We want a palm-size quadcopter for people who fly in their living room, sold ready to fly with the 2.4 GHz handset we already make. Plan on 200,000 a year. With the rotors turning it has to stay inside a 75 mm square and under 25 mm tall, and weigh no more than 15 g so that a knock does no harm. It runs on a single 3.7 V lithium cell with 9 W of rated motor power. I'd like at least 4 minutes of hover, full thrust of at least 1.5 times its weight, and control out to 25 m. Recharging should take under an hour from our stock lead, which is a plain 5 V USB lead with a two-pin plug at 1.25 mm pitch.

It will get crashed. Assume falls from a metre onto carpet, and rooms from 5 to 35 °C, damp ones included. Owners must be able to change a propeller and take the body cover off by hand, without tools, and see which propeller goes where. From across the room they need to tell the nose from the tail, and it should look like a little aircraft with a cockpit.

We have our own toolroom and plastics presses, some machining and a hand assembly line. Around us are the usual suppliers for a toy firm: sheet metal and stampings, springs, turned parts, tape and foam converters, circuit assembly, printing, wire, motors and batteries. Have a think and tell me what you'd build, and be straight about anything that falls short.

**Design reasoning**

**What 15 g and a 75 mm square allow**

The square fixes the rotors first. Four discs of diameter D, with about 4 mm between neighbours, need 2D + 4 mm, so D can't pass 35 mm. I take 31.8 mm propellers on a 36 mm square of axes. The discs then clear each other by 4.2 mm and sweep 36 + 31.8 = 67.8 mm each way.

Gearing would let a small motor turn a large, slow propeller, but there is no room for a much larger one. Direct drive it is. Four 6 x 12 mm brushed coreless motors at 0.6 A draw 4 x 0.6 x 3.7 = 8.9 W, which is the 9 W rating. I expect 3 g of lift each at 26,000 rpm and 0.25 A, and 6 g at 37,000 rpm and 0.45 A. These are estimates for the bench to confirm.

The torque agrees. The motor stalls at 0.7 mN m and runs free at 55,000 rpm, so at 37,000 it has 0.7 x (1 - 37/55) = 0.23 mN m. The propeller takes 0.45 A x 0.5 mN m/A = 0.23 mN m, below the rated 0.3.

Hover takes 4 x 0.25 A, plus 0.06 A for the electronics. A 100 mAh pouch used to 85 % gives 0.085 / 1.06 h = 4.8 minutes. A 200 mAh pouch would add about 3 g, bring the aircraft to the 15 g limit and cut thrust to 24/15 = 1.6 times weight, with a bulkier body under the rotors. I stay with 100 mAh, in a pouch 12 mm wide and 6.5 mm thick. If all four motors stall they draw 4 x 1.3 = 5.2 A, so the cell must be a 30 C type that gives 60 C, or 6 A, in bursts.

**The circuit board as the airframe**

The obvious layout is a moulded frame with a small circuit board on it. Nylon has about an eighth of the stiffness of FR4, so equally stiff arms would be twice as thick, and heavier. The board would still be needed, with eight motor leads running to it. So I let one 1 mm FR4 board be the frame. It has four arms, each with two 1.2 mm rails and a ring for the motor. The rails carry the motor current, and the motor leads end under them, 18.8 mm out along the arm.

Flight hardly loads an arm: 0.059 N on a 13 mm lever, over a section of 2 x 1.2 x 1²/6 = 0.4 mm³, is 2 MPa. A crash does. If 12 g lands on one motor at 50 g, that is 5.9 N and about 190 MPa. FR4 breaks near 350 MPa, so a one-metre fall on one corner must be stopped over about 11 mm or more. Carpet, blades and a tumble may give that. A hard floor won't.

**Holding a 12 mm motor in a 1 mm board**

Glue in the ring would grip only 1 mm of the can and make a motor hard to change. A plain pressed sleeve would hold by friction alone against an owner pulling off a propeller. I use two nylon mouldings. A cap goes through the ring from above, with a lip over the can's shoulder. Its two hooks snap into a cup below, and the two clamp the board between them. The can stands just inside the hooks and backs them, so the slit cup is the spring: it opens 0.35 mm a side over the barbs. The slit also lets the cup pass over leads that are already soldered.

Nylon swells in damp rooms, so the cap doesn't rely on a plain bore. Four ribs are 0.1 mm tight on the can, with bore and ribs held to +0.02/-0.06 mm.

The propeller presses 3.4 mm onto the 0.8 mm shaft, on three small ribs that are 0.05 mm tight, until the closed end of its bore meets the shaft. I estimate 7 to 18 N on or off. Even 7 N of grip at 0.4 mm radius holds 2.8 mN m, four times the stall torque. That needs the bore held to ±0.03 mm.

There are two hands of propeller, one for each diagonal, each from its own cavity. One has a single pip under each blade and the other two, with matching dots under the board's rings. The front pair is red and the rear pair white, which shows the nose from a distance.

**Cover, cell and wiring**

A thermoformed shell would be lighter, but it would need separate fasteners. An injection-moulded nylon canopy carries its own four hooks, which drop through the arm slots and catch under the outer rails. Its wall is 0.8 mm, with 0.6 mm left under the recesses. The blades sweep over its shoulders, so the roof peaks at 12.6 mm near the middle and falls toward both ends. The gap under the blades stays above 1 mm.

The cell sits on a 1.5 mm foam frame round the motion sensor, so that it presses on no chip. It clears the canopy's sides by about 0.8 mm, and a swollen cell will use up part of the room under the roof.

The stock lead has no charger in it, so the charger goes on the board, behind a two-pin socket at the tail. At 0.15 A, 100 mAh takes 40 minutes plus the final taper. The slide switch is good for only 0.3 A, so it turns on a MOSFET that carries the motors' current. The antenna is about 30 mm of wire, a quarter wave at 2.4 GHz, laid inside the canopy. There are no motor fuses; the processor cuts the drives on a crash or a sagging supply.

At 200,000 a year every plastic piece earns an injection mould. The pad is die cut from tape, and the board is etched, populated and routed from a panel.

**Putting it together and opening it again**

Parts are soldered to the board first. The caps go in from above and the motors from below. Each motor's leads are soldered before its cup snaps on. Then come the pad, the cell and its leads, the canopy, and last the propellers, pressed on with a block under each cup's floor. The feet stand 2.5 mm inward of the motor's axis, so on a bare bench a press on one propeller would tip the aircraft.

To open it, the owner turns the blades across the arms, and the canopy lifts off between them. A motor or cell change needs a soldering iron.

**Against the brief**

- Square with rotors turning: met, 67.8 mm against 75.
- Height: met, 21.7 mm at the hub tops against 25.
- Mass: met, 12 g estimated against 15; motors and cell are 8.3 g of it.
- A harmless knock: to be tested. The blades are unguarded, with tips at 62 m/s at full throttle; if they hurt, they need guards or a softer plastic.
- Supply and rating: met, one 3.7 V cell and 8.9 W.
- Thrust: to be tested; 24 g expected, twice the weight.
- Hover: to be tested; 4.8 minutes expected against 4.
- Charge in an hour: to be tested; the taper decides it.
- Stock lead: to be tested; two pins at 1.25 mm match, but the socket takes only a PicoBlade plug, and the lead's plug type and polarity need checking.
- Your handset: open. The nRF24L01P radio must match its protocol, so I need its radio type from you.
- Range of 25 m: to be tested.
- Changes by hand: open. The canopy should let go at 3.5 to 7 N. A propeller at the 18 N end is a firm pull. On an unsupported arm that would be 18 x 13 / 0.4 = 585 MPa and break it, so the owner must hold the motor cap when pulling one off and back the cup when pressing one on. Some will forget, so this stays open: the hub must let go below 350 x 0.4 / 13 = 10.8 N, or the rails be wider.
- Telling the propellers apart: to be tested. The pips and dots mark each place, but a pip is only about 0.5 mm across.
- Nose from tail, and the cockpit look: red and white propellers and a windowed nose; to be tested across a room.
- One-metre fall on carpet: to be tested. The arm rails are the weak spot, and must grow if carpet stops the fall in under 11 mm.
- 5 to 35 °C and damp: to be tested. Two of the three press fits, on the can and on the shaft, need closer moulding than general practice, and the cup is estimated at 50 MPa as it snaps on, which is high for damp nylon. Before release its band must be slimmed or the barbs' catch reduced.

design.py (build123d, millimetres) builds the pieces and their assembly, and ends with product, the parts list, where each made piece names the folder of its shop programs. Its other words: bodies: what moves as one, the first standing still; joins: how the copies of a body hold; joints: a tree, each at 0 in the pose drawn; holds_by: the pair that keeps a setting, or hand, or load; stops: copies that meet at the end of a range; cables: drawn only; order: each copy with the way it comes from, and how far; show: about six seconds of the product at work; yearly: how many are made in a year; spec: the ratings, loads, sizes and flows of such a product; drives: what moves each axis; balances: it walks, flies, swims or balances; tolerances: datums, sizes and fits that matter, by piece.

FILE: design.py
"""Nano quadcopter whose circuit board is its airframe. The nose points to -y, the aircraft's left side to +x."""
import functools
import math

from build123d import *


ON_FLOOR = (Align.CENTER, Align.CENTER, Align.MIN)

# Layout
MOTOR_OFFSET = 18  # each rotor axis from both centre lines
ARM = MOTOR_OFFSET * math.sqrt(2)
BOARD_Z, BOARD_T = 5.2, 1.0  # underside above the floor, thickness
DECK_Z = BOARD_Z + BOARD_T
# corner: direction of its arm, angle of its blades, spin about +z
CORNERS = {"front left": (-45, 49, -1), "front right": (225, 79.5, 1), "rear right": (135, 30.5, -1), "rear left": (45, 133, 1)}

# Frame board; u runs out along an arm, v across it
BODY_HALF_W, FLANK_HALF_L = 8.3, 4.6  # the flanks that the canopy's skirts lie against
NOSE_TONGUE, TONGUE_HALF_W = 13.6, 5.2
TAIL_TONGUE = 14.4  # with its socket it stands in the way of a reversed canopy's nose
WAIST_U, WAIST_HALF_W, WAIST_R = 16, 3.15, 22  # narrowest place of an arm, and the radius of its edges
RAIL_W = 1.2
SLOT_FROM, SLOT_END_R = 12, 4.9
RING_R = 5.85
TIP_OUT, TIP_HALF_W, TIP_R, TIP_ANGLE = 7.6, 0.7, 1.2, 60  # the point leaves the ring at this angle from the arm
RING_HOLE, KEYWAY_W, KEYWAY_OUT = 7.4, 2.8, 4.45
LEAD_PAD_U = 18.8  # the motor's leads end under the rails
ROUTED_R = 0.6

# Mouldings
INSIDE_R, CORE_DRAFT = 0.25, 0.6  # inside corners; degrees in the cap's bore
RIB_CRUSH, RIB_D = 0.1, 0.5  # the cap's ribs grip the can: tightness on the diameter, and their size

# Coreless motor 6 x 12; z = 0 is the front face of the can
MOTOR_D, MOTOR_L, SHAFT_D, SHAFT_OUT = 6, 12, 0.8, 4
MOTOR_Z = 13.7
CAN_WALL, TUBE_D, NOSE_H, TUBE_L = 0.25, 2, 0.3, 8.3
BUSH_D, BUSH_L = 1.5, 1.2
MAGNET_D, MAGNET_L = 4.2, 7.3
WINDING_D, WINDING_WALL, WINDING_L = 5.2, 0.35, 8.3
COMMUTATOR_D, COMMUTATOR_L, END_PLAY = 1.4, 2.5, 0.1
END_CAP_L, END_CAP_FLOOR, END_CAP_BORE = 2.4, 0.8, 4.2
BRUSH_T, BRUSH_H, BRUSH_Z = 0.1, 0.6, -10.3
MOTOR_LEAD_D, MOTOR_LEAD_V = 0.5, 0.9

# Motor cap; z = 0 is the board's top
CAP_D, CAP_LIP, CAP_MOUTH = 7.2, 0.6, 4.1
CAP_BORE, SPIGOT_L = MOTOR_D + 0.04, BOARD_T - 0.1
CAP_BORE_LIMITS = [-0.06, 0.02]  # for the bore and its ribs, which one core pin forms: they grip the can when damp and warm too
CAP_SEAT = MOTOR_Z - DECK_Z
FLANGE_D, FLANGE_T, COLLAR_D, COLLAR_H = 9.6, 0.6, 8, 1.3
PILLAR_W, CAP_WINDOW_Z = 3.4, (1.8, 6.4)
SPIGOT_RIB, SPIGOT_CRUSH = (25, 40), 0.09  # degrees from the arm, and how tight the ribs are in the board's ring
TAB_W, TAB_IN, TAB_OUT, TAB_SLIT = 2.6, 3.15, 3.75, 1  # the can backs the tabs, and the slit cup springs open over their barbs
BARB_OUT, BARB_H = 4.2, 1.2
BARB_SLOPE, CLAMP = 35, 0.05  # the cup closes on the barbs' slopes, which draw it this tight against the board

# Motor cup; z = 0 is the floor
CUP_D = 7.4
CUP_BORE, CUP_FLOOR = MOTOR_D + 0.1, 0.6
CUP_SEAT = MOTOR_Z - MOTOR_L - 0.1  # the cup stops on the board, not on the motor
CUP_Z = CUP_SEAT - CUP_FLOOR
BAND_D, BAND_Z, LUG_W, LUG_OUT = 8.6, 3.7, 4.2, 4.45  # the band and its two lugs, which the cap's barbs catch under
CUP_WINDOW_W, CUP_WINDOW_Z, CHANNEL_OUT = 2.9, 2.3, TAB_OUT + 0.1
CUP_MOUTH, CUP_SLIT = 4.8, 2.8  # the slit runs from floor to rim, and passes over the soldered leads
FOOT_ANGLE, FOOT_R, FOOT_D = 44, 3.5, 1.2  # from the arm's inward direction

# Propeller; z = 0 is the hub's lower face
PROP_Z, PROP_R = 14.3, 15.9
HUB_D, HUB_H, DOME_HOLE_D = 3, 7.4, 0.55
DOME_HOLE_DEPTH = 1.6
HUB_BORE, HUB_RIB_D, HUB_RIB_Z, HUB_CRUSH = SHAFT_D + 0.08, 0.2, 1, 0.05  # three slim ribs: on and off with 7 to 18 N
HUB_BORE_LIMITS = [-0.03, 0.03]  # for the bore and its ribs, which one core pin forms: their grip alone drives and holds the propeller
HUB_SEAT = MOTOR_Z + SHAFT_OUT - PROP_Z  # the bore's closed floor stops on the shaft's whole end
BEAD_D, BEAD_Z, DOME_D, DOME_TOP_D = 3.25, (4.1, 6.4), 2.8, 1.4
BLADE_PLAN = [(1, 1.1), (3, 1.3), (6, 1.8), (10, 2.1), (13, 1.85), (14.8, 1.25)]  # radius, half width
BLADE_ROWS = [(0.8, 5.1, 28, 0.6), (6, 4.8, 21, 0.55), (11, 4.7, 16, 0.5), (16.5, 4.7, 12, 0.4)]  # radius, height, pitch angle, thickness
BLADE_SPAN, BLADE_CAMBER = 2.5, 0.2
BLADE_EDGE = 0.25  # blades thick enough to fill
PIPS, PIP_D, PIP_H, PIP_PITCH = {-1: 1, 1: 2}, 0.6, 0.2, 1.2  # by spin: so many pips under each blade, and dots under its ring of the board

# Canopy; z = 0 is the board's top
WALL = 0.8  # leaves 0.6, the least that moulds, under the recesses
SKIRT = 1.6
SIDE_LEAN, PILLAR_LEAN, NOSE_LEAN, TAIL_LEAN = 0.23, 0.14, 0.21, 0.06  # run for each mm of height
NOSE_Y, STRIP_HALF_W, STRIP_RISE = -15, 2.2, 0.2
CHEEK, CHIN, FLANK, TAIL_CORNER, TAIL_Y = (8.4, -14.3), (9.1, -13.4), [(9.2, -8), (9.3, 0), (9.15, 7)], (8.9, 13), 13.25
# roof rows: y, height of the crown, half width, slope along y, slope of the shoulders
CANOPY_H, ROOF_HALF_W = 12.6, 6.1
FRONT_ROOF = [(-18, 4.6, 7, 45, 46), (-12, 9.2, 6.6, 30, 48), (-6, 11.7, 6.3, 16, 52), (0.4, CANOPY_H, ROOF_HALF_W, 0, 57), (15, CANOPY_H, ROOF_HALF_W, 0, 57)]
REAR_ROOF = [(-18, 18.4, 5.9, 17, 57), (15, 8, 6.3, 17, 57)]
CROWN, CREASE_R = 0.7, 0.5
RECESS, SILL_RISE = 0.2, 0.4
SCREEN_RECESS = [(5.3, -0.5), (5.8, -11.7), (0, -12.2)]
SCREEN = [(2.6, -1), (4.9, -1), (5.4, -11.3), (1.6, -11.7), (1.4, -4.5)]
ROOF_SLOT = [(1.6, 1.4), (4.9, 1.9), (5.4, 10.9), (3.7, 10.9), (1.6, 4)]
ROOF_FAN = [(0.2, 10), (0.35, 5.2), (1.3, 5.2), (3.2, 11.9)]  # two flutes that run together behind a tapering rib
DIMPLE_AT, DIMPLE_R = (0, 2.9, 12.2), 0.6  # the centre of its ball
NOSE_WINDOW = [(2.3, 7.4), (5, 6.9), (6.6, 5.4), (5.4, 0.8), (2.3, 1)]
DOOR_WINDOW = [(-10.8, 5.5), (-9.8, 7.4), (-6, 9.1), (-2, 10), (1.8, 8.6), (-0.8, 6.1)]
DOOR_RECESS = [(-11.2, 5), (-10.1, 7.7), (-6.1, 9.4), (-2, 10.3), (2.8, 8.7), (-0.6, 5.2)]
DOOR_SEAM, SEAM_W = [(-0.6, 5.5), (-4.3, 3.8)], 0.3
REAR_WINDOW = [(6, 7.9), (10, 6.9), (10.3, 3.8), (4.8, 4.6)]
SILL = [(-11, 0), (-11, 3.7), (-4.3, 3.7), (-1.3, 1.1), (10.5, 2), (10.5, 0)]
ARM_NOTCH_Y = 13.9  # the nose skirt begins here
SKIRT_FOOT = (-2.6, 4)  # the flank skirt's lower edge runs between these
HOOK_U, HOOK_Z = 15.2, 1  # the leg's place along the arm, and the height of the hook's spring arm
HOOK_H, HOOK_T = 1.3, 0.65  # an oval, which twists to let the barb by
HOOK_GAP, HOOK_DROP = 0.05, 2.5  # to the outer rail, and under the board's top
HOOK_BARB, HOOK_BARB_W, HOOK_SLOPE = 0.3, 0.55, 35  # the sloped catch takes up the board's thickness and lets go under a pull
SOCKET_NOTCH, NOTCH_DRAFT = (8.6, 3.8), 3  # width at the board, and height; the mould's halves shut on its leaning sides

# Chips, cell and pad; z = 0 is the board's top
CHIP_W, CHIP_H = 4, 0.9
SENSOR_Y, RADIO_Y = 1.9, -6.25
PROCESSOR_W, PROCESSOR_Y = 5, 0.25
PAD_W, PAD_WINDOW, PAD_T, PAD_CORNER_R = 11, 5, 1.5, 0.5  # a frame on the bare board round the sensor, which holds the cell clear of every part
CELL_T, CELL_W, CELL_L = 6.5, 12, 20  # pouch 651220
CELL_Y, CELL_BARE_L, CELL_EDGE_R = -10.2, 11, 1.5
TERRACE_L, PROTECTION_SIZE, PROTECTION_Z = 3, (9, 4, 2.5), 3.5  # the pouch's sealed end, and the board that is folded onto it
CELL_LEAD_D, MINUS_PAD, PLUS_PAD, CELL_LEAD_HOLE = 1, (-3.6, -11.1), (5.2, 9.1), 0.9  # AWG 26
ANTENNA_D, ANTENNA_PAD, ANTENNA_HOLE = 0.5, (4.2, -10.8), 0.4

# Slide switch under the tail, charge socket (two pins at 1.25 mm, PicoBlade 53261) over it
SWITCH_Y, SWITCH_SIZE, SWITCH_TRAVEL = 12.5, (6.7, 2.6, 1.4), 1.5
KNOB_SIZE, PEG_PITCH, PEG_HOLE = (1.3, 1.5, 0.8), 3, 0.9
SOCKET_Y, SOCKET_SIZE, SOCKET_EARS, SOCKET_PITCH = 12.3, (4.25, 4.2, 3.4), (7.65, 2.8, 2.2), 1.25


def both_sides(points):
    """An outline from its right half."""
    return points + [(-x, y) for x, y in reversed(points) if x]


def rounded(points, radius):
    with BuildSketch() as outline:
        Polygon(*points, align=None)
        fillet(outline.vertices(), radius)
    return outline.sketch if outline.face().normal_at().Z > 0 else Sketch([-outline.face()])


def pair(points, radius):
    """A rounded outline and its mirror image."""
    return [rounded([(side * x, y) for x, y in points], radius) for side in (1, -1)]


def on_arm(angle, u, v, z=0):
    """A point given along and across the arm that points at this angle."""
    return tuple(Vector(u, v, z).rotate(Axis.Z, angle))


def crush_ribs(held, bottom, top, count=4, size=RIB_D, crush=RIB_CRUSH):
    """Round ribs with tapered ends, for a bore that grips a pin of this diameter."""
    with BuildPart() as ribs:
        with Locations((0, 0, bottom)), PolarLocations((held - crush + size) / 2, count, 180 / count):
            Cylinder(size / 2, top - bottom, align=ON_FLOOR)
        chamfer(ribs.edges().filter_by(GeomType.CIRCLE), 0.4 * size)
    return ribs.part


# ---------------------------------------------------------------- frame board
def rail_middle(u):
    """How far a rail's middle line lies from its arm's."""
    return WAIST_HALF_W + WAIST_R - math.sqrt((WAIST_R + RAIL_W / 2) ** 2 - (u - WAIST_U) ** 2)


def arm_outline():
    ring_u, ring_v = RING_R * math.cos(math.radians(TIP_ANGLE)), RING_R * math.sin(math.radians(TIP_ANGLE))
    edges = [(WAIST_U, side * (WAIST_HALF_W + WAIST_R)) for side in (1, -1)]
    with BuildSketch() as arm:
        Rectangle(ARM, 2 * RING_R - 1, align=(Align.MIN, Align.CENTER))
        with Locations(*edges):
            Circle(WAIST_R, mode=Mode.SUBTRACT)
        with Locations((ARM, 0)):
            Circle(RING_R)
            Polygon((ring_u, -ring_v), (TIP_OUT, -TIP_HALF_W), (TIP_OUT, TIP_HALF_W), (ring_u, ring_v), align=None)
        fillet([v for v in arm.vertices() if WAIST_U < v.X < ARM], 2)
        fillet(arm.vertices().group_by(Axis.X)[-1], TIP_R)
    with BuildSketch() as slot:
        with Locations((SLOT_FROM, 0)):
            Rectangle(ARM - SLOT_FROM, RING_R, align=(Align.MIN, Align.CENTER))
        with Locations(*edges):
            Circle(WAIST_R + RAIL_W, mode=Mode.SUBTRACT)
        with Locations((ARM, 0)):
            Circle(SLOT_END_R, mode=Mode.SUBTRACT)
        fillet(slot.vertices(), ROUTED_R)
    with BuildSketch() as seat:
        with Locations((ARM, 0)):
            Circle(RING_HOLE / 2)
            RectangleRounded(KEYWAY_W, 2 * KEYWAY_OUT, 0.5)
    return arm.sketch, slot.sketch + seat.sketch


@functools.cache
def board_outline():
    arm, openings = arm_outline()
    with BuildSketch() as board:
        with PolarLocations(0, 4, 45):
            add(arm)
        with Locations((0, (TAIL_TONGUE - NOSE_TONGUE) / 2)):
            RectangleRounded(2 * TONGUE_HALF_W, NOSE_TONGUE + TAIL_TONGUE, ROUTED_R)
        Rectangle(2 * BODY_HALF_W, 2 * FLANK_HALF_L)
        with Locations((BODY_HALF_W + 2, 0), (-BODY_HALF_W - 2, 0)):
            RectangleRounded(4, 2 * FLANK_HALF_L, ROUTED_R, mode=Mode.SUBTRACT)
        fillet([v for v in board.vertices() if abs(abs(v.X) - TONGUE_HALF_W) < 0.01 and abs(v.Y) < SLOT_FROM], ROUTED_R)
        fillet([v for v in board.vertices() if abs(abs(v.Y) - FLANK_HALF_L) < 0.01 and abs(v.X) > BODY_HALF_W + 1], ROUTED_R / 2)
        with PolarLocations(0, 4, 45):
            add(openings, mode=Mode.SUBTRACT)
    return board.sketch


def make_frame_board():
    outline = board_outline()
    with BuildPart() as board:
        extrude(outline, amount=BOARD_T)
        with Locations((PEG_PITCH / 2, SWITCH_Y), (-PEG_PITCH / 2, SWITCH_Y)):
            Hole(PEG_HOLE / 2)
        with Locations(MINUS_PAD, PLUS_PAD):
            Hole(CELL_LEAD_HOLE / 2)
        with Locations(ANTENNA_PAD):
            Hole(ANTENNA_HOLE / 2)
    return board.part


# ---------------------------------------------------------------- motor holder; +x points out along the arm
def cap_windows():
    """The two side windows, which leave a pillar in front of the can and one behind it."""
    with BuildPart() as windows:
        with BuildSketch(Plane.YZ):
            with Locations(*[(side * (PILLAR_W + CAP_D) / 2, sum(CAP_WINDOW_Z) / 2) for side in (1, -1)]):
                RectangleRounded(CAP_D, CAP_WINDOW_Z[1] - CAP_WINDOW_Z[0], 0.8)
        extrude(amount=CAP_D, both=True)
    return windows.part


def cap_bore(z):
    """The bore's radius at this height."""
    return CAP_BORE / 2 + (CAP_SEAT - z) * math.tan(math.radians(CORE_DRAFT))


def cap_ribs():
    return crush_ribs(MOTOR_D, 0, CAP_SEAT + INSIDE_R)


def catch_z(out):
    """The height of a barb's slope, this far from the axis."""
    return BAND_Z - DECK_Z + CLAMP - (out - CHANNEL_OUT) * math.tan(math.radians(BARB_SLOPE))


def spigot_ribs():
    """Four lands with a lead-in, which press into the board's ring."""
    r, land = CAP_D / 2, (RING_HOLE + SPIGOT_CRUSH) / 2
    with BuildPart() as rib:
        with BuildSketch(Plane.XZ.rotated((0, 0, SPIGOT_RIB[0]))):
            Polygon((r - 0.15, -SPIGOT_L), (land, 0.3 - SPIGOT_L), (land, FLANGE_T / 2), (r - 0.15, FLANGE_T / 2), align=None)
        revolve(axis=Axis.Z, revolution_arc=SPIGOT_RIB[1] - SPIGOT_RIB[0])
        mirror(about=Plane.XZ)
        mirror(about=Plane.YZ)
    return rib.part


def make_motor_cap():
    r, top, tip = CAP_D / 2, CAP_SEAT + CAP_LIP, catch_z(CHANNEL_OUT) - BARB_H
    ribs, windows = [cap_ribs(), spigot_ribs()], cap_windows()
    with BuildPart() as cap:
        with BuildSketch(Plane.XZ) as body:
            Polygon((cap_bore(-SPIGOT_L), -SPIGOT_L), (r - 0.15, -SPIGOT_L), (r, 0.3 - SPIGOT_L), (r, 0), (FLANGE_D / 2, 0), (FLANGE_D / 2, FLANGE_T),
                    (COLLAR_D / 2, FLANGE_T + 0.2), (COLLAR_D / 2 - 0.05, COLLAR_H - 0.2), (r + 0.05, COLLAR_H + 0.2), (r - 0.02, top), (CAP_MOUTH / 2, top),
                    (CAP_MOUTH / 2, CAP_SEAT), (CAP_BORE / 2, CAP_SEAT), align=None)
            fillet(body.vertices().group_by(Axis.Y)[-1].sort_by(Axis.X)[-1], 0.7)
            fillet(body.vertices().group_by(Axis.X)[-1].sort_by(Axis.Y)[-1], 0.3)
            fillet(body.vertices().sort_by_distance((CAP_BORE / 2, CAP_SEAT))[0], INSIDE_R)
        revolve(axis=Axis.Z)
        # the spigot gives way to the tabs
        Box(TAB_W + 2 * TAB_SLIT, 2 * CAP_D, BOARD_T, align=(Align.CENTER, Align.CENTER, Align.MAX), mode=Mode.SUBTRACT)
        # two tabs, which key the cap in the board and snap into the cup
        with BuildSketch(Plane.YZ) as tabs:
            Polygon((TAB_IN, tip + 0.4), (TAB_IN + 0.15, tip), (TAB_OUT, tip), (BARB_OUT, catch_z(BARB_OUT) - 0.15), (BARB_OUT, catch_z(BARB_OUT)),
                    (TAB_OUT, catch_z(TAB_OUT)), (TAB_OUT, 0), (BARB_OUT, 0), (BARB_OUT, FLANGE_T / 2), (TAB_IN, FLANGE_T / 2), align=None)
            fillet(tabs.vertices().sort_by_distance((TAB_OUT, 0))[0], INSIDE_R)
            mirror(about=Plane.YZ)
        extrude(amount=TAB_W / 2, both=True)
        add(ribs)
        add(windows, mode=Mode.SUBTRACT)
    return cap.part


def make_motor_cup():
    r, bore = CUP_D / 2, CUP_BORE / 2
    with BuildPart() as cup:
        with BuildSketch(Plane.XZ) as body:
            Polygon((CUP_MOUTH / 2, CUP_Z), (r - 0.05, CUP_Z), (r, BAND_Z), (BAND_D / 2, BAND_Z), (BAND_D / 2, BOARD_Z), (r, BOARD_Z),
                    (r - 0.1, BAND_Z + CUP_FLOOR), (bore, BAND_Z), (CUP_MOUTH / 2, BAND_Z), align=None)
            fillet(body.vertices().group_by(Axis.Y)[0].sort_by(Axis.X)[-1], 0.4)
        revolve(axis=Axis.Z)
        # lugs over the windows
        with BuildSketch(Plane.XY.offset(BAND_Z)):
            RectangleRounded(LUG_W, 2 * LUG_OUT, 0.6)
            Circle(r + 0.1, mode=Mode.SUBTRACT)
        extrude(amount=BOARD_Z - BAND_Z)
        # feet: two ribs with round ends
        with PolarLocations(FOOT_R, 2, 180 - FOOT_ANGLE, 4 * FOOT_ANGLE):
            with Locations((0, 0, FOOT_D / 3)):
                Sphere(FOOT_D / 3)
                Cone(FOOT_D / 3, FOOT_D / 2, CUP_Z - FOOT_D / 3 + 0.4, align=ON_FLOOR)
            with Locations((0, 0, CUP_Z + 0.4)):
                Cone(FOOT_D / 2, FOOT_D / 2 + 0.15, BAND_Z - CUP_Z - 0.4, align=ON_FLOOR)
        with BuildPart(Plane.XY.offset(CUP_SEAT), mode=Mode.SUBTRACT) as seat:
            Cylinder(bore, MOTOR_L, align=ON_FLOOR)
            fillet(seat.edges().group_by(Axis.Z)[0], INSIDE_R)
        # channels for the cap's tabs; they open into windows under the band
        with Locations((0, 0, CUP_WINDOW_Z)):
            Box(CUP_WINDOW_W, 2 * CHANNEL_OUT, MOTOR_L, align=ON_FLOOR, mode=Mode.SUBTRACT)
        # slit for the leads, between the feet; it makes the cup a spring clip
        with Locations((-r, 0, 0)):
            Box(CUP_D, CUP_SLIT, DECK_Z, align=ON_FLOOR, mode=Mode.SUBTRACT)
    return cup.part


# ---------------------------------------------------------------- propellers
def blade_line(row, hand, y, lift=0.0):
    """A point on the blade's cambered middle line, or lifted off it."""
    _, height, pitch, _ = row
    return y, height - hand * y * math.tan(math.radians(pitch)) + BLADE_CAMBER * (0.5 - (y / BLADE_SPAN) ** 2) + lift


def blade(hand):
    """One blade along +x; hand 1 lifts when it turns clockwise, seen from above."""
    with BuildPart() as part:
        for row in BLADE_ROWS:
            with BuildSketch(Plane.YZ.offset(row[0])):
                with BuildLine():
                    upper, lower = (Spline(*[blade_line(row, hand, y, side * (BLADE_EDGE if y else row[3]) / 2) for y in (-BLADE_SPAN, 0, BLADE_SPAN)]) for side in (1, -1))
                    Line(upper @ 0, lower @ 0)
                    Line(upper @ 1, lower @ 1)
                make_face()
        loft()
        with BuildSketch():
            with BuildLine():
                edge = Spline(*BLADE_PLAN, (PROP_R, 0), *[(x, -y) for x, y in reversed(BLADE_PLAN)])
                Line(edge @ 1, edge @ 0)
            make_face()
        extrude(amount=HUB_H, dir=(0, 0, 1), mode=Mode.INTERSECT)
        row = BLADE_ROWS[1]
        with Locations((row[0], *blade_line(row, hand, 0, -row[3] / 2 - PIP_H))), GridLocations(PIP_PITCH, 0, PIPS[-hand], 1):
            Cone(PIP_D / 3, PIP_D / 2, 2 * PIP_H, align=ON_FLOOR)
    return part.part


def propeller(hand):
    wing, ribs = blade(hand), crush_ribs(SHAFT_D, HUB_RIB_Z, HUB_SEAT + 0.2, 3, HUB_RIB_D, HUB_CRUSH)
    with BuildPart() as prop:
        with BuildSketch(Plane.XZ):
            with BuildLine():
                Polyline((DOME_TOP_D / 2, HUB_H), (0, HUB_H), (0, 0), (HUB_D / 2 - 0.05, 0), (HUB_D / 2, BEAD_Z[0] - 0.5), (BEAD_D / 2, BEAD_Z[0]),
                         (BEAD_D / 2, BEAD_Z[1] - 0.15), (BEAD_D / 2 - 0.1, BEAD_Z[1]), (DOME_D / 2, BEAD_Z[1]))
                RadiusArc((DOME_D / 2, BEAD_Z[1]), (DOME_TOP_D / 2, HUB_H), -DOME_D / 2)
            make_face()
        revolve(axis=Axis.Z)
        with PolarLocations(0, 2):
            add(wing)
        with Locations((0, 0, HUB_H)):
            Hole(DOME_HOLE_D / 2, DOME_HOLE_DEPTH)
        Cylinder(HUB_BORE / 2, HUB_SEAT, align=ON_FLOOR, mode=Mode.SUBTRACT)
        add(ribs)
        Cone(HUB_BORE / 2 + 0.2, HUB_BORE / 2 - 0.1, 0.5, align=ON_FLOOR, mode=Mode.SUBTRACT)  # lead-in for the shaft
    return prop.part


def make_propeller_a():
    return propeller(1)


def make_propeller_b():
    return propeller(-1)


# ---------------------------------------------------------------- canopy
def canopy_plan(z, inset):
    """The walls' outline at height z."""
    side, pillar, nose, tail = (lean * z + inset for lean in (SIDE_LEAN, PILLAR_LEAN, NOSE_LEAN, TAIL_LEAN))
    strip, cheek = (STRIP_HALF_W, NOSE_Y + nose), (CHEEK[0] - pillar + 0.35 * inset, CHEEK[1] + nose)
    flank = [(CHIN[0] - pillar, CHIN[1] + nose - 0.45 * inset), *[(x - side, y) for x, y in FLANK], (TAIL_CORNER[0] - side, TAIL_CORNER[1] - tail)]
    left = lambda p: (-p[0], p[1])
    with BuildSketch(Plane.XY.offset(z)) as plan:
        with BuildLine():
            Polyline(left(flank[0]), left(cheek), left(strip), strip, cheek, flank[0])
            Spline(*flank)
            ThreePointArc(flank[-1], (0, TAIL_Y - tail), left(flank[-1]))
            Spline(*map(left, reversed(flank)))
        make_face()
    return plan.sketch


def roof_section(row, inset):
    """The crowned roof with its two sloping shoulders, across the canopy."""
    y, top, half, slope, shoulder = row
    sink, drop = inset / math.cos(math.radians(slope)), 2 * CANOPY_H
    x, z = half - 0.5 * inset, top - CROWN - 0.9 * sink
    foot = x + drop / math.tan(math.radians(shoulder))
    with BuildSketch(Plane.XZ.offset(-y)) as section:
        with BuildLine():
            ThreePointArc((x, z), (0, top - sink), (-x, z))
            Polyline((-x, z), (-foot, z - drop), (foot, z - drop), (x, z))
        make_face()
    return section.sketch


@functools.cache
def canopy_body(inset=0.0, bottom=-SKIRT):
    """The solid that the canopy's skin bounds, or one that lies inset inside it."""
    plans = [canopy_plan(z, inset) for z in (bottom, CANOPY_H + 1)]
    roofs = [[roof_section(row, inset) for row in rows] for rows in (FRONT_ROOF, REAR_ROOF)]
    with BuildPart() as body:
        loft(plans, ruled=True)
        for sections in roofs:
            loft(sections, mode=Mode.INTERSECT)
    return body.part


def canopy_skin():
    with BuildPart() as skin:
        add(canopy_body())
        fillet([e for e in skin.edges() if e.bounding_box().max.Z > 0], CREASE_R)
    return skin.part


def canopy_room():
    with BuildPart() as room:
        add(canopy_body(WALL, -SKIRT - 1))
        fillet([e for e in room.edges() if e.bounding_box().max.Z > 0], INSIDE_R)
    return room.part


def hook_leg():
    """The rear left hook's round outer edge, where it passes the outer rail; x points out along the arm."""
    angle, v = CORNERS["rear left"][0], rail_middle(HOOK_U) - RAIL_W / 2 - HOOK_GAP - HOOK_T / 2
    return Plane(on_arm(angle, HOOK_U, -v), x_dir=on_arm(angle, 1, 0), z_dir=(0, 0, 1))


def hook_path():
    """The hook's middle line: out of the flank, round its knuckle and down."""
    x, y, _ = hook_leg().origin - Vector((HOOK_H - HOOK_T) / 2, 0, 0)
    with BuildLine() as path:
        FilletPolyline((BODY_HALF_W, y, HOOK_Z), (x, y, HOOK_Z), (x, y, -HOOK_DROP), radius=HOOK_Z)
    return path.wire()


def hook_catch_z(out):
    """The height of the hook's sloped catch, this far beyond its leg."""
    return -BOARD_T - (out - HOOK_GAP) * math.tan(math.radians(HOOK_SLOPE))


def canopy_hook():
    """The rear left hook: a spring arm from the sill, a leg through the slot, a barb under the rail."""
    path, leg, r = hook_path(), hook_leg(), HOOK_T / 2
    with BuildPart() as hook:
        with BuildSketch(Plane(path @ 0, x_dir=(0, 0, 1), z_dir=path % 0)):
            SlotOverall(HOOK_H, HOOK_T)
        sweep(path=path)
        chamfer(hook.edges().group_by(Axis.Z)[0], 0.15)
        with BuildSketch(Plane(leg.origin, x_dir=-leg.y_dir, z_dir=-leg.x_dir)):
            tip = hook_catch_z(HOOK_BARB)
            Polygon((0, 0.2 - HOOK_DROP), (r - 0.02, 0.2 - HOOK_DROP), (r + 0.7 * HOOK_BARB, tip - 0.6), (r + HOOK_BARB, tip), (0, hook_catch_z(-r)), align=None)
        extrude(amount=HOOK_BARB_W / 2, both=True)
    return hook.part


def at_hook_root(edge):
    box = edge.bounding_box()
    x, y, z = box.center()
    return abs(x) < FLANK[0][0] + SILL_RISE and abs(abs(y) - hook_leg().origin.Y) < HOOK_T and abs(z - HOOK_Z) < HOOK_H / 2 and box.diagonal < HOOK_H


def at_hooks(rear):
    """A part at the rear left hook, and its images at the other three."""
    return [rear, rear.mirror(Plane.YZ), rear.mirror(Plane.XZ), rear.rotate(Axis.Z, 180)]


def side_windows(side):
    outlines = [rounded(DOOR_WINDOW, 0.3), rounded(REAR_WINDOW, 0.5)]
    with BuildPart() as windows:
        with BuildSketch(Plane.YZ.offset(side * (ROOF_HALF_W - WALL))):
            add(outlines)
        extrude(amount=side * CANOPY_H / 2)
    return windows.part


def nose_windows():
    outlines = pair(NOSE_WINDOW, 0.4)
    with BuildPart() as windows:
        with BuildSketch(Plane.XZ.offset(-NOSE_Y)):
            add(outlines)
        extrude(amount=-4.5 * WALL)
    return windows.part


def socket_notch():
    with BuildPart() as notch:
        with BuildSketch(), Locations((0, TAIL_Y)):
            Rectangle(SOCKET_NOTCH[0], 4 * WALL)
        extrude(amount=SOCKET_NOTCH[1], taper=NOTCH_DRAFT)
    return notch.part


def make_canopy():
    skin, room, sunk, proud = canopy_skin(), canopy_room(), canopy_body(RECESS, -SKIRT - 1), canopy_body(-SILL_RISE)
    reach = 2 * CANOPY_H
    screen, slots, fan = pair(SCREEN, 0.6), pair(ROOF_SLOT, 0.4), rounded(both_sides(ROOF_FAN), 0.15)
    screen_recess, door_recess = rounded(both_sides(SCREEN_RECESS), 0.8), rounded(DOOR_RECESS, 0.4)
    hooks, windows = at_hooks(canopy_hook()), [side_windows(1), side_windows(-1), nose_windows(), socket_notch()]
    with BuildPart() as recesses:
        with BuildSketch(Plane.XY.offset(CANOPY_H / 2)):
            add([screen_recess, fan])
        extrude(amount=reach)
        with BuildSketch(Plane.YZ):
            add(door_recess)
            SlotArc(Edge.make_line(*DOOR_SEAM), SEAM_W)
        extrude(amount=reach, both=True)
        add(sunk, mode=Mode.SUBTRACT)
    with BuildPart() as sills:
        with BuildSketch(Plane.YZ):
            Polygon(*reversed(SILL), align=None)
            Rectangle(2 * FLANK_HALF_L, SKIRT, align=(Align.CENTER, Align.MAX))
        extrude(amount=reach, both=True)
        add(proud, mode=Mode.INTERSECT)
    with BuildPart() as canopy:
        add(skin)
        add(recesses.part, mode=Mode.SUBTRACT)
        add(sills.part)
        with Locations(DIMPLE_AT):
            Sphere(DIMPLE_R, rotation=(0, 90, 0), mode=Mode.SUBTRACT)
        # raised strip down the nose
        with BuildSketch(Plane.YZ):
            top = NOSE_WINDOW[0][1] + 0.6
            Polygon(*[(NOSE_Y + NOSE_LEAN * z + out, z) for z, out in ((-SKIRT, -STRIP_RISE), (-SKIRT, WALL / 2), (top + 0.2, WALL / 2), (top, -STRIP_RISE))], align=None)
        extrude(amount=STRIP_HALF_W - 0.1, both=True)
        # the skirt is cut away over the arms and at the tail
        with BuildSketch(Plane.YZ):
            for foot, end in zip(SKIRT_FOOT, (-ARM_NOTCH_Y, reach)):
                start = math.copysign(FLANK_HALF_L - 0.2, end)
                Polygon((foot, -SKIRT - 0.1), (end, -SKIRT - 0.1), (end, 0), (start, 0), align=None)
        extrude(amount=reach, both=True, mode=Mode.SUBTRACT)
        add(hooks)
        add(room, mode=Mode.SUBTRACT)
        fillet([e for e in canopy.edges() if at_hook_root(e)], INSIDE_R)
        # windscreen and roof slots
        with BuildSketch(Plane.XY.offset(CANOPY_H / 2)):
            add(screen + slots)
        extrude(amount=reach, mode=Mode.SUBTRACT)
        add(windows, mode=Mode.SUBTRACT)
    return canopy.part


# ---------------------------------------------------------------- cell and electric parts
def make_cell():
    with BuildPart() as cell:
        Box(CELL_W, CELL_BARE_L, CELL_T, align=(Align.CENTER, Align.MIN, Align.MIN))
        fillet(cell.edges().filter_by(Axis.Y), CELL_EDGE_R)
        fillet(cell.faces().sort_by(Axis.Y)[0].edges(), 1.2)
    return cell.part


def make_cell_tape():
    """The cell's terminal end with its protection board, under polyimide tape."""
    shoulder = CELL_L - TERRACE_L
    with BuildPart() as tape:
        with Locations((0, CELL_BARE_L, 0)):
            Box(CELL_W, shoulder - CELL_BARE_L, CELL_T, align=(Align.CENTER, Align.MIN, Align.MIN))
        fillet(tape.edges().filter_by(Axis.Y), CELL_EDGE_R)
        fillet(tape.faces().sort_by(Axis.Y)[-1].edges(), 0.6)
        with Locations((0, shoulder, PROTECTION_Z)):
            Box(*PROTECTION_SIZE, align=(Align.CENTER, Align.MIN, Align.MIN))
        fillet(tape.faces().sort_by(Axis.Y)[-1].edges().filter_by(Axis.X), 1)
    return tape.part


def make_cell_pad():
    with BuildPart() as pad:
        with BuildSketch():
            RectangleRounded(PAD_W, PAD_W, PAD_CORNER_R)
            RectangleRounded(PAD_WINDOW, PAD_WINDOW, PAD_CORNER_R, mode=Mode.SUBTRACT)
        extrude(amount=PAD_T)
    return pad.part


def make_chip(width=CHIP_W):
    with BuildPart() as chip:
        Box(width, width, CHIP_H, align=ON_FLOOR)
        with Locations((0.7 - width / 2, width / 2 - 0.7, CHIP_H)):
            Hole(0.25, 0.05)  # pin 1
    return chip.part


def make_switch_case():
    """It hangs under z = 0, with its knob toward +y."""
    with BuildPart() as case:
        Box(*SWITCH_SIZE, align=(Align.CENTER, Align.CENTER, Align.MAX))
        with Locations((0, SWITCH_SIZE[1] / 4, -SWITCH_SIZE[2] / 2)):
            Box(KNOB_SIZE[0] + SWITCH_TRAVEL, SWITCH_SIZE[1] / 2, KNOB_SIZE[2] + 0.06, mode=Mode.SUBTRACT)
        with GridLocations(PEG_PITCH, 0, 2, 1):
            Cylinder(PEG_HOLE / 2 - 0.08, 0.5, align=ON_FLOOR)
    return case.part


def make_switch_knob():
    with BuildPart() as knob:
        with Locations((0, 0.03, -SWITCH_SIZE[2] / 2)):
            Box(KNOB_SIZE[0], SWITCH_SIZE[1] / 2 + KNOB_SIZE[1], KNOB_SIZE[2], align=(Align.CENTER, Align.MIN, Align.CENTER))
        chamfer(knob.faces().sort_by(Axis.Y)[-1].edges(), 0.15)
    return knob.part


def make_charge_socket():
    """Its mouth faces +y."""
    width, depth, height = SOCKET_SIZE
    with BuildPart() as socket:
        Box(*SOCKET_SIZE, align=ON_FLOOR)
        Box(*SOCKET_EARS, align=ON_FLOOR)
        with Locations((0, 1, height / 2)):
            Box(width - 0.9, depth, height - 1, mode=Mode.SUBTRACT)
        with Locations((0, 1, height)):
            Box(SOCKET_PITCH, depth, 2, mode=Mode.SUBTRACT)  # keyway
        with Locations((SOCKET_PITCH / 2, 0, height / 2), (-SOCKET_PITCH / 2, 0, height / 2)):
            Box(0.3, depth - 1.5, 0.6)
    return socket.part


# ---------------------------------------------------------------- the motor, a bought unit
def tube(outer, inner, top, length):
    with BuildPart() as part:
        with BuildSketch(Plane.XY.offset(top - length)):
            Circle(outer / 2)
            Circle(inner / 2, mode=Mode.SUBTRACT)
        extrude(amount=length)
    return part.part


def make_motor_can():
    """The drawn shell with the tube that carries bearings and magnet."""
    carrier = tube(TUBE_D, BUSH_D, NOSE_H, NOSE_H + TUBE_L)
    with BuildPart() as can:
        with Locations((0, 0, -MOTOR_L)):
            Cylinder(MOTOR_D / 2, MOTOR_L, align=ON_FLOOR)
            fillet(can.edges().group_by(Axis.Z)[-1], 0.4)
            fillet(can.edges().group_by(Axis.Z)[0], 0.2)
            Cylinder(MOTOR_D / 2 - CAN_WALL, MOTOR_L - 0.4, align=ON_FLOOR, mode=Mode.SUBTRACT)
        Hole(BUSH_D / 2)
        add(carrier)
    return can.part


def make_motor_magnet():
    return tube(MAGNET_D, TUBE_D, MAGNET_L - TUBE_L, MAGNET_L)


def make_motor_bush():
    return tube(BUSH_D, SHAFT_D + 0.04, 0, BUSH_L)


def make_motor_end_cap():
    with BuildPart() as cap:
        with Locations((0, 0, -MOTOR_L)):
            Cylinder(MOTOR_D / 2 - CAN_WALL, END_CAP_L, align=ON_FLOOR)
        with Locations((0, 0, END_CAP_L - MOTOR_L)):
            Hole(END_CAP_BORE / 2, END_CAP_L - END_CAP_FLOOR)
    return cap.part


def make_motor_brush():
    """A leaf that lies on the commutator, with its post standing on the end cap."""
    with BuildPart() as brush:
        with Locations((0.4, COMMUTATOR_D / 2, BRUSH_Z)):
            Box(1.9, BRUSH_T, BRUSH_H, align=(Align.MAX, Align.MIN, Align.CENTER))
        with Locations((-1.4, COMMUTATOR_D / 2, END_CAP_FLOOR - MOTOR_L)):
            Box(0.4, 0.4, MOTOR_L - END_CAP_FLOOR + BRUSH_Z + BRUSH_H / 2, align=(Align.CENTER, Align.MIN, Align.MIN))
    return brush.part


def make_motor_shaft():
    with BuildPart() as shaft:
        with Locations((0, 0, END_CAP_FLOOR - MOTOR_L)):
            Cylinder(SHAFT_D / 2, MOTOR_L - END_CAP_FLOOR + SHAFT_OUT, align=ON_FLOOR)
        chamfer(shaft.edges().filter_by(GeomType.CIRCLE), 0.1)
    return shaft.part


def make_motor_rotor():
    """The self-supporting cup winding on its commutator."""
    hub = -TUBE_L - END_PLAY
    cup = tube(WINDING_D, WINDING_D - 2 * WINDING_WALL, hub - 0.3 + WINDING_L - 0.5, WINDING_L)
    disc, commutator = tube(WINDING_D, SHAFT_D, hub - 0.3, 0.5), tube(COMMUTATOR_D, SHAFT_D, hub, COMMUTATOR_L)
    with BuildPart() as rotor:
        add([cup, disc, commutator])
    return rotor.part


def at_motor(corner, z, turn=None):
    """The place on a corner's rotor axis, with +x out along the arm unless another turn is given."""
    angle = CORNERS[corner][0]
    return Location(on_arm(angle, ARM, 0, z), (0, 0, angle if turn is None else turn))


def at_propeller(corner):
    return at_motor(corner, PROP_Z, CORNERS[corner][1])

if __name__ == "__main__":
    cap, cup, prop_a, prop_b, chip = make_motor_cap(), make_motor_cup(), make_propeller_a(), make_propeller_b(), make_chip()
    can, magnet, bush, end_cap = make_motor_can(), make_motor_magnet(), make_motor_bush(), make_motor_end_cap()
    brush, shaft, rotor = make_motor_brush(), make_motor_shaft(), make_motor_rotor()
    motors = [at_motor(c, MOTOR_Z) for c in CORNERS]
    assembly = Compound(children=[
        Location((0, 0, BOARD_Z)) * make_frame_board(),  # Frame board-1
        Location((0, SENSOR_Y, DECK_Z)) * chip,  # Motion sensor-1
        Location((0, RADIO_Y, DECK_Z)) * chip,  # Radio chip-1
        Location((0, PROCESSOR_Y, BOARD_Z), (0, 180, 0)) * make_chip(PROCESSOR_W),  # Processor-1
        Location((0, SWITCH_Y, BOARD_Z)) * make_switch_case(),  # Switch case-1
        Location((SWITCH_TRAVEL / 2, SWITCH_Y, BOARD_Z)) * make_switch_knob(),  # Switch knob-1
        Location((0, SOCKET_Y, DECK_Z)) * make_charge_socket(),  # Charge socket-1
        *[at_motor(c, DECK_Z) * cap for c in CORNERS],  # Motor cap
        *[at_motor(c, 0) * cup for c in CORNERS],  # Motor cup
        *[m * can for m in motors],  # Motor can
        *[m * magnet for m in motors],  # Motor magnet
        *[m * Location((0, 0, z)) * bush for m in motors for z in (NOSE_H, BUSH_L - TUBE_L)],  # Motor bush
        *[m * end_cap for m in motors],  # Motor end cap
        *[m * Rotation(0, 0, turn) * brush for m in motors for turn in (0, 180)],  # Motor brush
        *[m * shaft for m in motors],  # Motor shaft
        *[m * rotor for m in motors],  # Motor rotor
        at_propeller("front left") * prop_a,  # Front propeller A-1
        at_propeller("front right") * prop_b,  # Front propeller B-1
        at_propeller("rear right") * prop_a,  # Rear propeller A-1
        at_propeller("rear left") * prop_b,  # Rear propeller B-1
        Location((0, SENSOR_Y, DECK_Z)) * make_cell_pad(),  # Cell pad-1
        Location((0, CELL_Y, DECK_Z + PAD_T)) * make_cell(),  # Cell-1
        Location((0, CELL_Y, DECK_Z + PAD_T)) * make_cell_tape(),  # Cell tape-1
        Location((0, 0, DECK_Z)) * make_canopy(),  # Canopy-1
    ])

RED, WHITE = "#b8262f plastic", "#eeeef4 plastic"
MOTOR = "brushed coreless motor 0612, 3.7 V, 0.6 A, 55000 rpm, with leads"
CELL = "lithium polymer pouch cell 651220, 3.7 V, 100 mAh, 30 C (60 C in bursts), 21 long with its protection board, PTC thermistor and two leads"
SWITCH = "slide switch SPDT PCM12, 0.3 A, 1.5 mm travel, with detent"
PROPELLERS = ["Front propeller A-1", "Front propeller B-1", "Rear propeller A-1", "Rear propeller B-1"]
NUMBERED = list(enumerate(CORNERS, 1))
UP, DOWN = [0, 0, 1], [0, 0, -1]


def motor_parts(n):
    return [f"Motor {part}-{n}" for part in ("can", "magnet", "end cap", "shaft", "rotor")] + [f"Motor {part}-{k}" for part in ("bush", "brush") for k in (2 * n - 1, 2 * n)]


def cable(d, finish, points):
    return {"d": d, "finish": finish, "through": [["frame", *map(list, point)] for point in points]}


def motor_lead(corner, pole):
    """From the end cap, straight out through the cup's slit, and only then aside and up to its rail."""
    angle, _, spin = CORNERS[corner]
    side = pole * spin
    v = side * MOTOR_LEAD_V
    way = [((ARM - 1.3, v, MOTOR_Z - MOTOR_L), (-0.7, 0, -0.7)), ((ARM - 3, v, 1), (-1, 0, 0)), ((ARM - BAND_D / 2 - MOTOR_LEAD_D, v, 1.9), (-0.6, 0, 0.8)),
           ((LEAD_PAD_U, side * rail_middle(LEAD_PAD_U), BOARD_Z), (-0.3, side * 0.4, 1))]
    colour = {(1, 1): "red", (1, -1): "blue", (-1, 1): "white", (-1, -1): "black"}[spin, pole]
    return cable(MOTOR_LEAD_D, f"{colour} pvc", [(on_arm(angle, *p), on_arm(angle, *d)) for p, d in way])


CELL_TOP = DECK_Z + PAD_T + CELL_T
TERMINAL_Y, TERMINAL_Z = CELL_Y + CELL_L - 1.5, DECK_Z + PAD_T + PROTECTION_Z + PROTECTION_SIZE[2]
product = {
    "name": "Nano quadcopter",
    "yearly": 200000,
    "pieces": {
        "Frame board": {"folder": "frame_board", "material": "FR4", "finish": "#a8282e plastic"},  # red solder mask with bare routed edges
        "Canopy": {"folder": "canopy", "material": "PA6", "finish": RED},
        "Motor cap": {"folder": "motor_cap", "material": "PA6", "finish": RED},
        "Motor cup": {"folder": "motor_cup", "material": "PA6", "finish": RED},
        "Front propeller A": {"folder": "propeller_a", "material": "PA6", "finish": RED},
        "Front propeller B": {"folder": "propeller_b", "material": "PA6", "finish": RED},
        "Rear propeller A": {"folder": "propeller_a", "material": "PA6", "finish": WHITE},
        "Rear propeller B": {"folder": "propeller_b", "material": "PA6", "finish": WHITE},
        "Cell pad": {"folder": "cell_pad", "material": "foam", "finish": "black foam"},
        "Motor can": {"bought": MOTOR, "material": "steel, nickel plated", "finish": "nickel", "grams": 0.5},
        "Motor magnet": {"bought": MOTOR, "material": "neodymium magnet", "finish": "steel", "grams": 0.5},
        "Motor bush": {"bought": MOTOR, "material": "sintered bronze", "finish": "bronze", "grams": 0.01},
        "Motor end cap": {"bought": MOTOR, "material": "PBT", "finish": "white plastic", "grams": 0.04},
        "Motor brush": {"bought": MOTOR, "material": "phosphor bronze", "finish": "brass", "grams": 0.003},
        "Motor shaft": {"bought": MOTOR, "material": "stainless steel", "finish": "steel", "grams": 0.06},
        "Motor rotor": {"bought": MOTOR, "material": "copper", "finish": "copper", "grams": 0.2},
        "Cell": {"bought": CELL, "material": "foil pouch, lithium polymer", "finish": "silver foil", "grams": 2.1},
        "Cell tape": {"bought": CELL, "material": "foil pouch and circuit board under polyimide tape", "finish": "yellow tape", "grams": 0.9},
        "Motion sensor": {"bought": "gyro and accelerometer MPU-6050, QFN 4 x 4, 3 V", "material": "epoxy", "finish": "black plastic", "grams": 0.04},
        "Radio chip": {"bought": "2.4 GHz transceiver nRF24L01P, QFN 4 x 4, 3 V", "material": "epoxy", "finish": "black plastic", "grams": 0.04},
        "Processor": {"bought": "microcontroller STM32F031K4U, QFN 5 x 5, 3 V", "material": "epoxy", "finish": "black plastic", "grams": 0.06},
        "Switch case": {"bought": SWITCH, "material": "steel and nylon", "finish": "nickel", "grams": 0.06},
        "Switch knob": {"bought": SWITCH, "material": "nylon", "finish": "black plastic", "grams": 0.01},
        "Charge socket": {"bought": "socket PicoBlade 53261-0271, 2 pins, 1.25 mm, 1 A", "material": "nylon and brass", "finish": "#e8e2cf plastic", "grams": 0.08},
    },
    "tolerances": {"Motor cap": {"features": [{"at": [cap_bore(CAP_SEAT / 2), 0, CAP_SEAT / 2], "size": CAP_BORE_LIMITS}]},
                   **{name.removesuffix("-1"): {"features": [{"at": [0, 0, HUB_SEAT / 2], "d": HUB_BORE, "size": HUB_BORE_LIMITS}]} for name in PROPELLERS}},
    "bodies": {"frame": ["Frame board-1"], "knob": ["Switch knob-1"],
               **{f"{c} rotor": [f"Motor shaft-{n}", f"Motor rotor-{n}", PROPELLERS[n - 1]] for n, c in NUMBERED}},
    "joins": [*[[f"{part}-1", "Frame board-1", "solder"] for part in ("Motion sensor", "Radio chip", "Processor", "Switch case", "Charge socket")],
              *[[f"Motor can-{n}", f"Motor cap-{n}", "press"] for n, _ in NUMBERED],
              *[[f"Motor cap-{n}", "Frame board-1", "press"] for n, _ in NUMBERED],
              *[[f"Motor cup-{n}", f"Motor cap-{n}", "snap"] for n, _ in NUMBERED],
              *[[PROPELLERS[n - 1], f"Motor shaft-{n}", "press"] for n, _ in NUMBERED],
              *[["Cell pad-1", f"{part}-1", "glue"] for part in ("Frame board", "Cell", "Cell tape")],  # the pad's own adhesive
              ["Canopy-1", "Frame board-1", "snap"]],
    "joints": [*[{"name": c, "type": "hinge", "on": "frame", "moves": f"{c} rotor", "at": on_arm(CORNERS[c][0], ARM, 0, MOTOR_Z), "axis": [0, 0, CORNERS[c][2]]} for c in CORNERS],
               {"name": "switch", "type": "slide", "on": "frame", "moves": "knob", "at": [0, SWITCH_Y, BOARD_Z - SWITCH_SIZE[2] / 2], "axis": [-1, 0, 0],
                "range": [0, SWITCH_TRAVEL], "holds_by": ["Switch knob-1", "Switch case-1"]}],
    "stops": [{"joint": "switch", "at": end, "between": ["Switch knob-1", "Switch case-1"]} for end in (0, SWITCH_TRAVEL)],
    # Direct drives: 0.6 A gives 0.3 mN m, a stall 0.7 mN m; 55,000 rpm without load.
    # With its propeller, a motor lifts 3 g at 26,000 rpm and 0.25 A, and 6 g at 37,000 rpm and 0.45 A, which is full throttle.
    "drives": [{"joint": c, "by": [f"Motor can-{n}", f"Motor shaft-{n}"], "rated": 0.0003, "peak": 0.0007, "speed": 55000 * 6} for n, c in NUMBERED],
    "balances": True,
    # CELL: 3.7 V from the cell, through its protection board, by its red and black lead to BT1; 1 A in hover, 1.8 A at full throttle.
    # Cell (6 A in bursts), leads, copper and Q5 bear the 5.2 A of four motors that start or stall together.
    # USB_5V: 5 V from a plain USB lead in the socket J1, through the damping resistor R24, to the charger U5, which gives CELL 4.2 V at 0.15 A; the socket's return is closed while the switch is off.
    # Two lamps on USB_5V, 3 mA each: the red D11 is lit while the charger is live, and the green D12 joins it when U5's status pin tells that the cell is full.
    # VBAT: 3.7 V from CELL through Q5, which the slide switch turns on; switching off cuts the drives. No stop button, brake, encoder or fan.
    # +3V0: 3 V, 60 mA from VBAT through U4, for the processor U1, the motion sensor U2 (I2C), the radio U3 (SPI, wire antenna) and six LEDs.
    # Motors M1 to M4: rated 0.6 A each (1.3 A stalled) from VBAT, along one rail and one lead, and back by the other to the MOSFETs Q1 to Q4 (PWM, flyback diodes D1 to D4).
    # As in all aircraft of this class, no motor has a shunt or fuse: the processor cuts the drives when the sensor feels a crash or VBAT sags.
    # The leads come with their motor or cell, and are soldered to the board as soon as the motor or cell is fitted; the cup's slit then passes over them.
    # The antenna is soldered at its first end only.
    "cables": [
        *[motor_lead(c, pole) for c in CORNERS for pole in (1, -1)],
        cable(CELL_LEAD_D, "black pvc", [((1, TERMINAL_Y, TERMINAL_Z), (0, -0.5, 1)), ((1, 5.5, CELL_TOP + 0.8), (0, -1, 0)), ((0, -9, CELL_TOP + 0.6), (-0.2, -1, -0.1)),
                                         ((-1.6, -11.6, CELL_TOP - 2.6), (-0.5, -0.1, -1)), ((*MINUS_PAD, DECK_Z), DOWN)]),
        cable(CELL_LEAD_D, "red pvc", [((PROTECTION_SIZE[0] / 2, TERMINAL_Y, TERMINAL_Z - 1), (1, 0.1, -0.3)), ((6.3, PLUS_PAD[1], TERMINAL_Z - 3.5), DOWN), ((*PLUS_PAD, DECK_Z), DOWN)]),
        cable(ANTENNA_D, "black pvc", [((*ANTENNA_PAD, DECK_Z), UP), ((1.5, -12.4, DECK_Z + 4), (-1, -0.2, 0.3)), ((-4.2, -12.3, DECK_Z + 4.3), (-1, 0.3, -0.2)),
                                       ((-7.3, -8, DECK_Z + 2), (0, 1, -0.3)), ((-7.3, 5, DECK_Z + 1.4), (0, 1, 0))]),
    ],
    "order": [
        {"put": ["Frame board-1"]},
        {"put": ["Motion sensor-1", "Radio chip-1", "Charge socket-1"], "from": UP, "travel": 10},
        {"put": ["Processor-1"], "from": DOWN, "travel": 10},
        {"put": ["Switch case-1", "Switch knob-1"], "from": DOWN, "travel": 10},
        {"put": [f"Motor cap-{n}" for n, _ in NUMBERED], "from": UP, "travel": 10},
        *[step for n, _ in NUMBERED for step in ({"put": motor_parts(n), "from": DOWN, "travel": 20}, {"put": [f"Motor cup-{n}"], "from": DOWN, "travel": 10})],
        {"put": ["Cell pad-1"], "from": UP, "travel": 15},
        {"put": ["Cell-1", "Cell tape-1"], "from": UP, "travel": 15},
        {"put": ["Canopy-1"], "from": UP, "travel": 20},
        {"put": PROPELLERS, "from": UP, "travel": 10},
    ],
    "show": [
        {"move": {"switch": SWITCH_TRAVEL}, "seconds": 0.5},
        {"light": True, "seconds": 0.5},
        {"move": {c: 720 for c in CORNERS}, "seconds": 1.5},
        {"move": {c: 2880 for c in CORNERS}, "seconds": 2, "steady": True},
        {"move": {c: 4320 if CORNERS[c][2] > 0 else 3600 for c in CORNERS}, "seconds": 1.5, "steady": True},
    ],
    "spec": {"grams": 12, "volts": 3.7, "watts": 9},
}
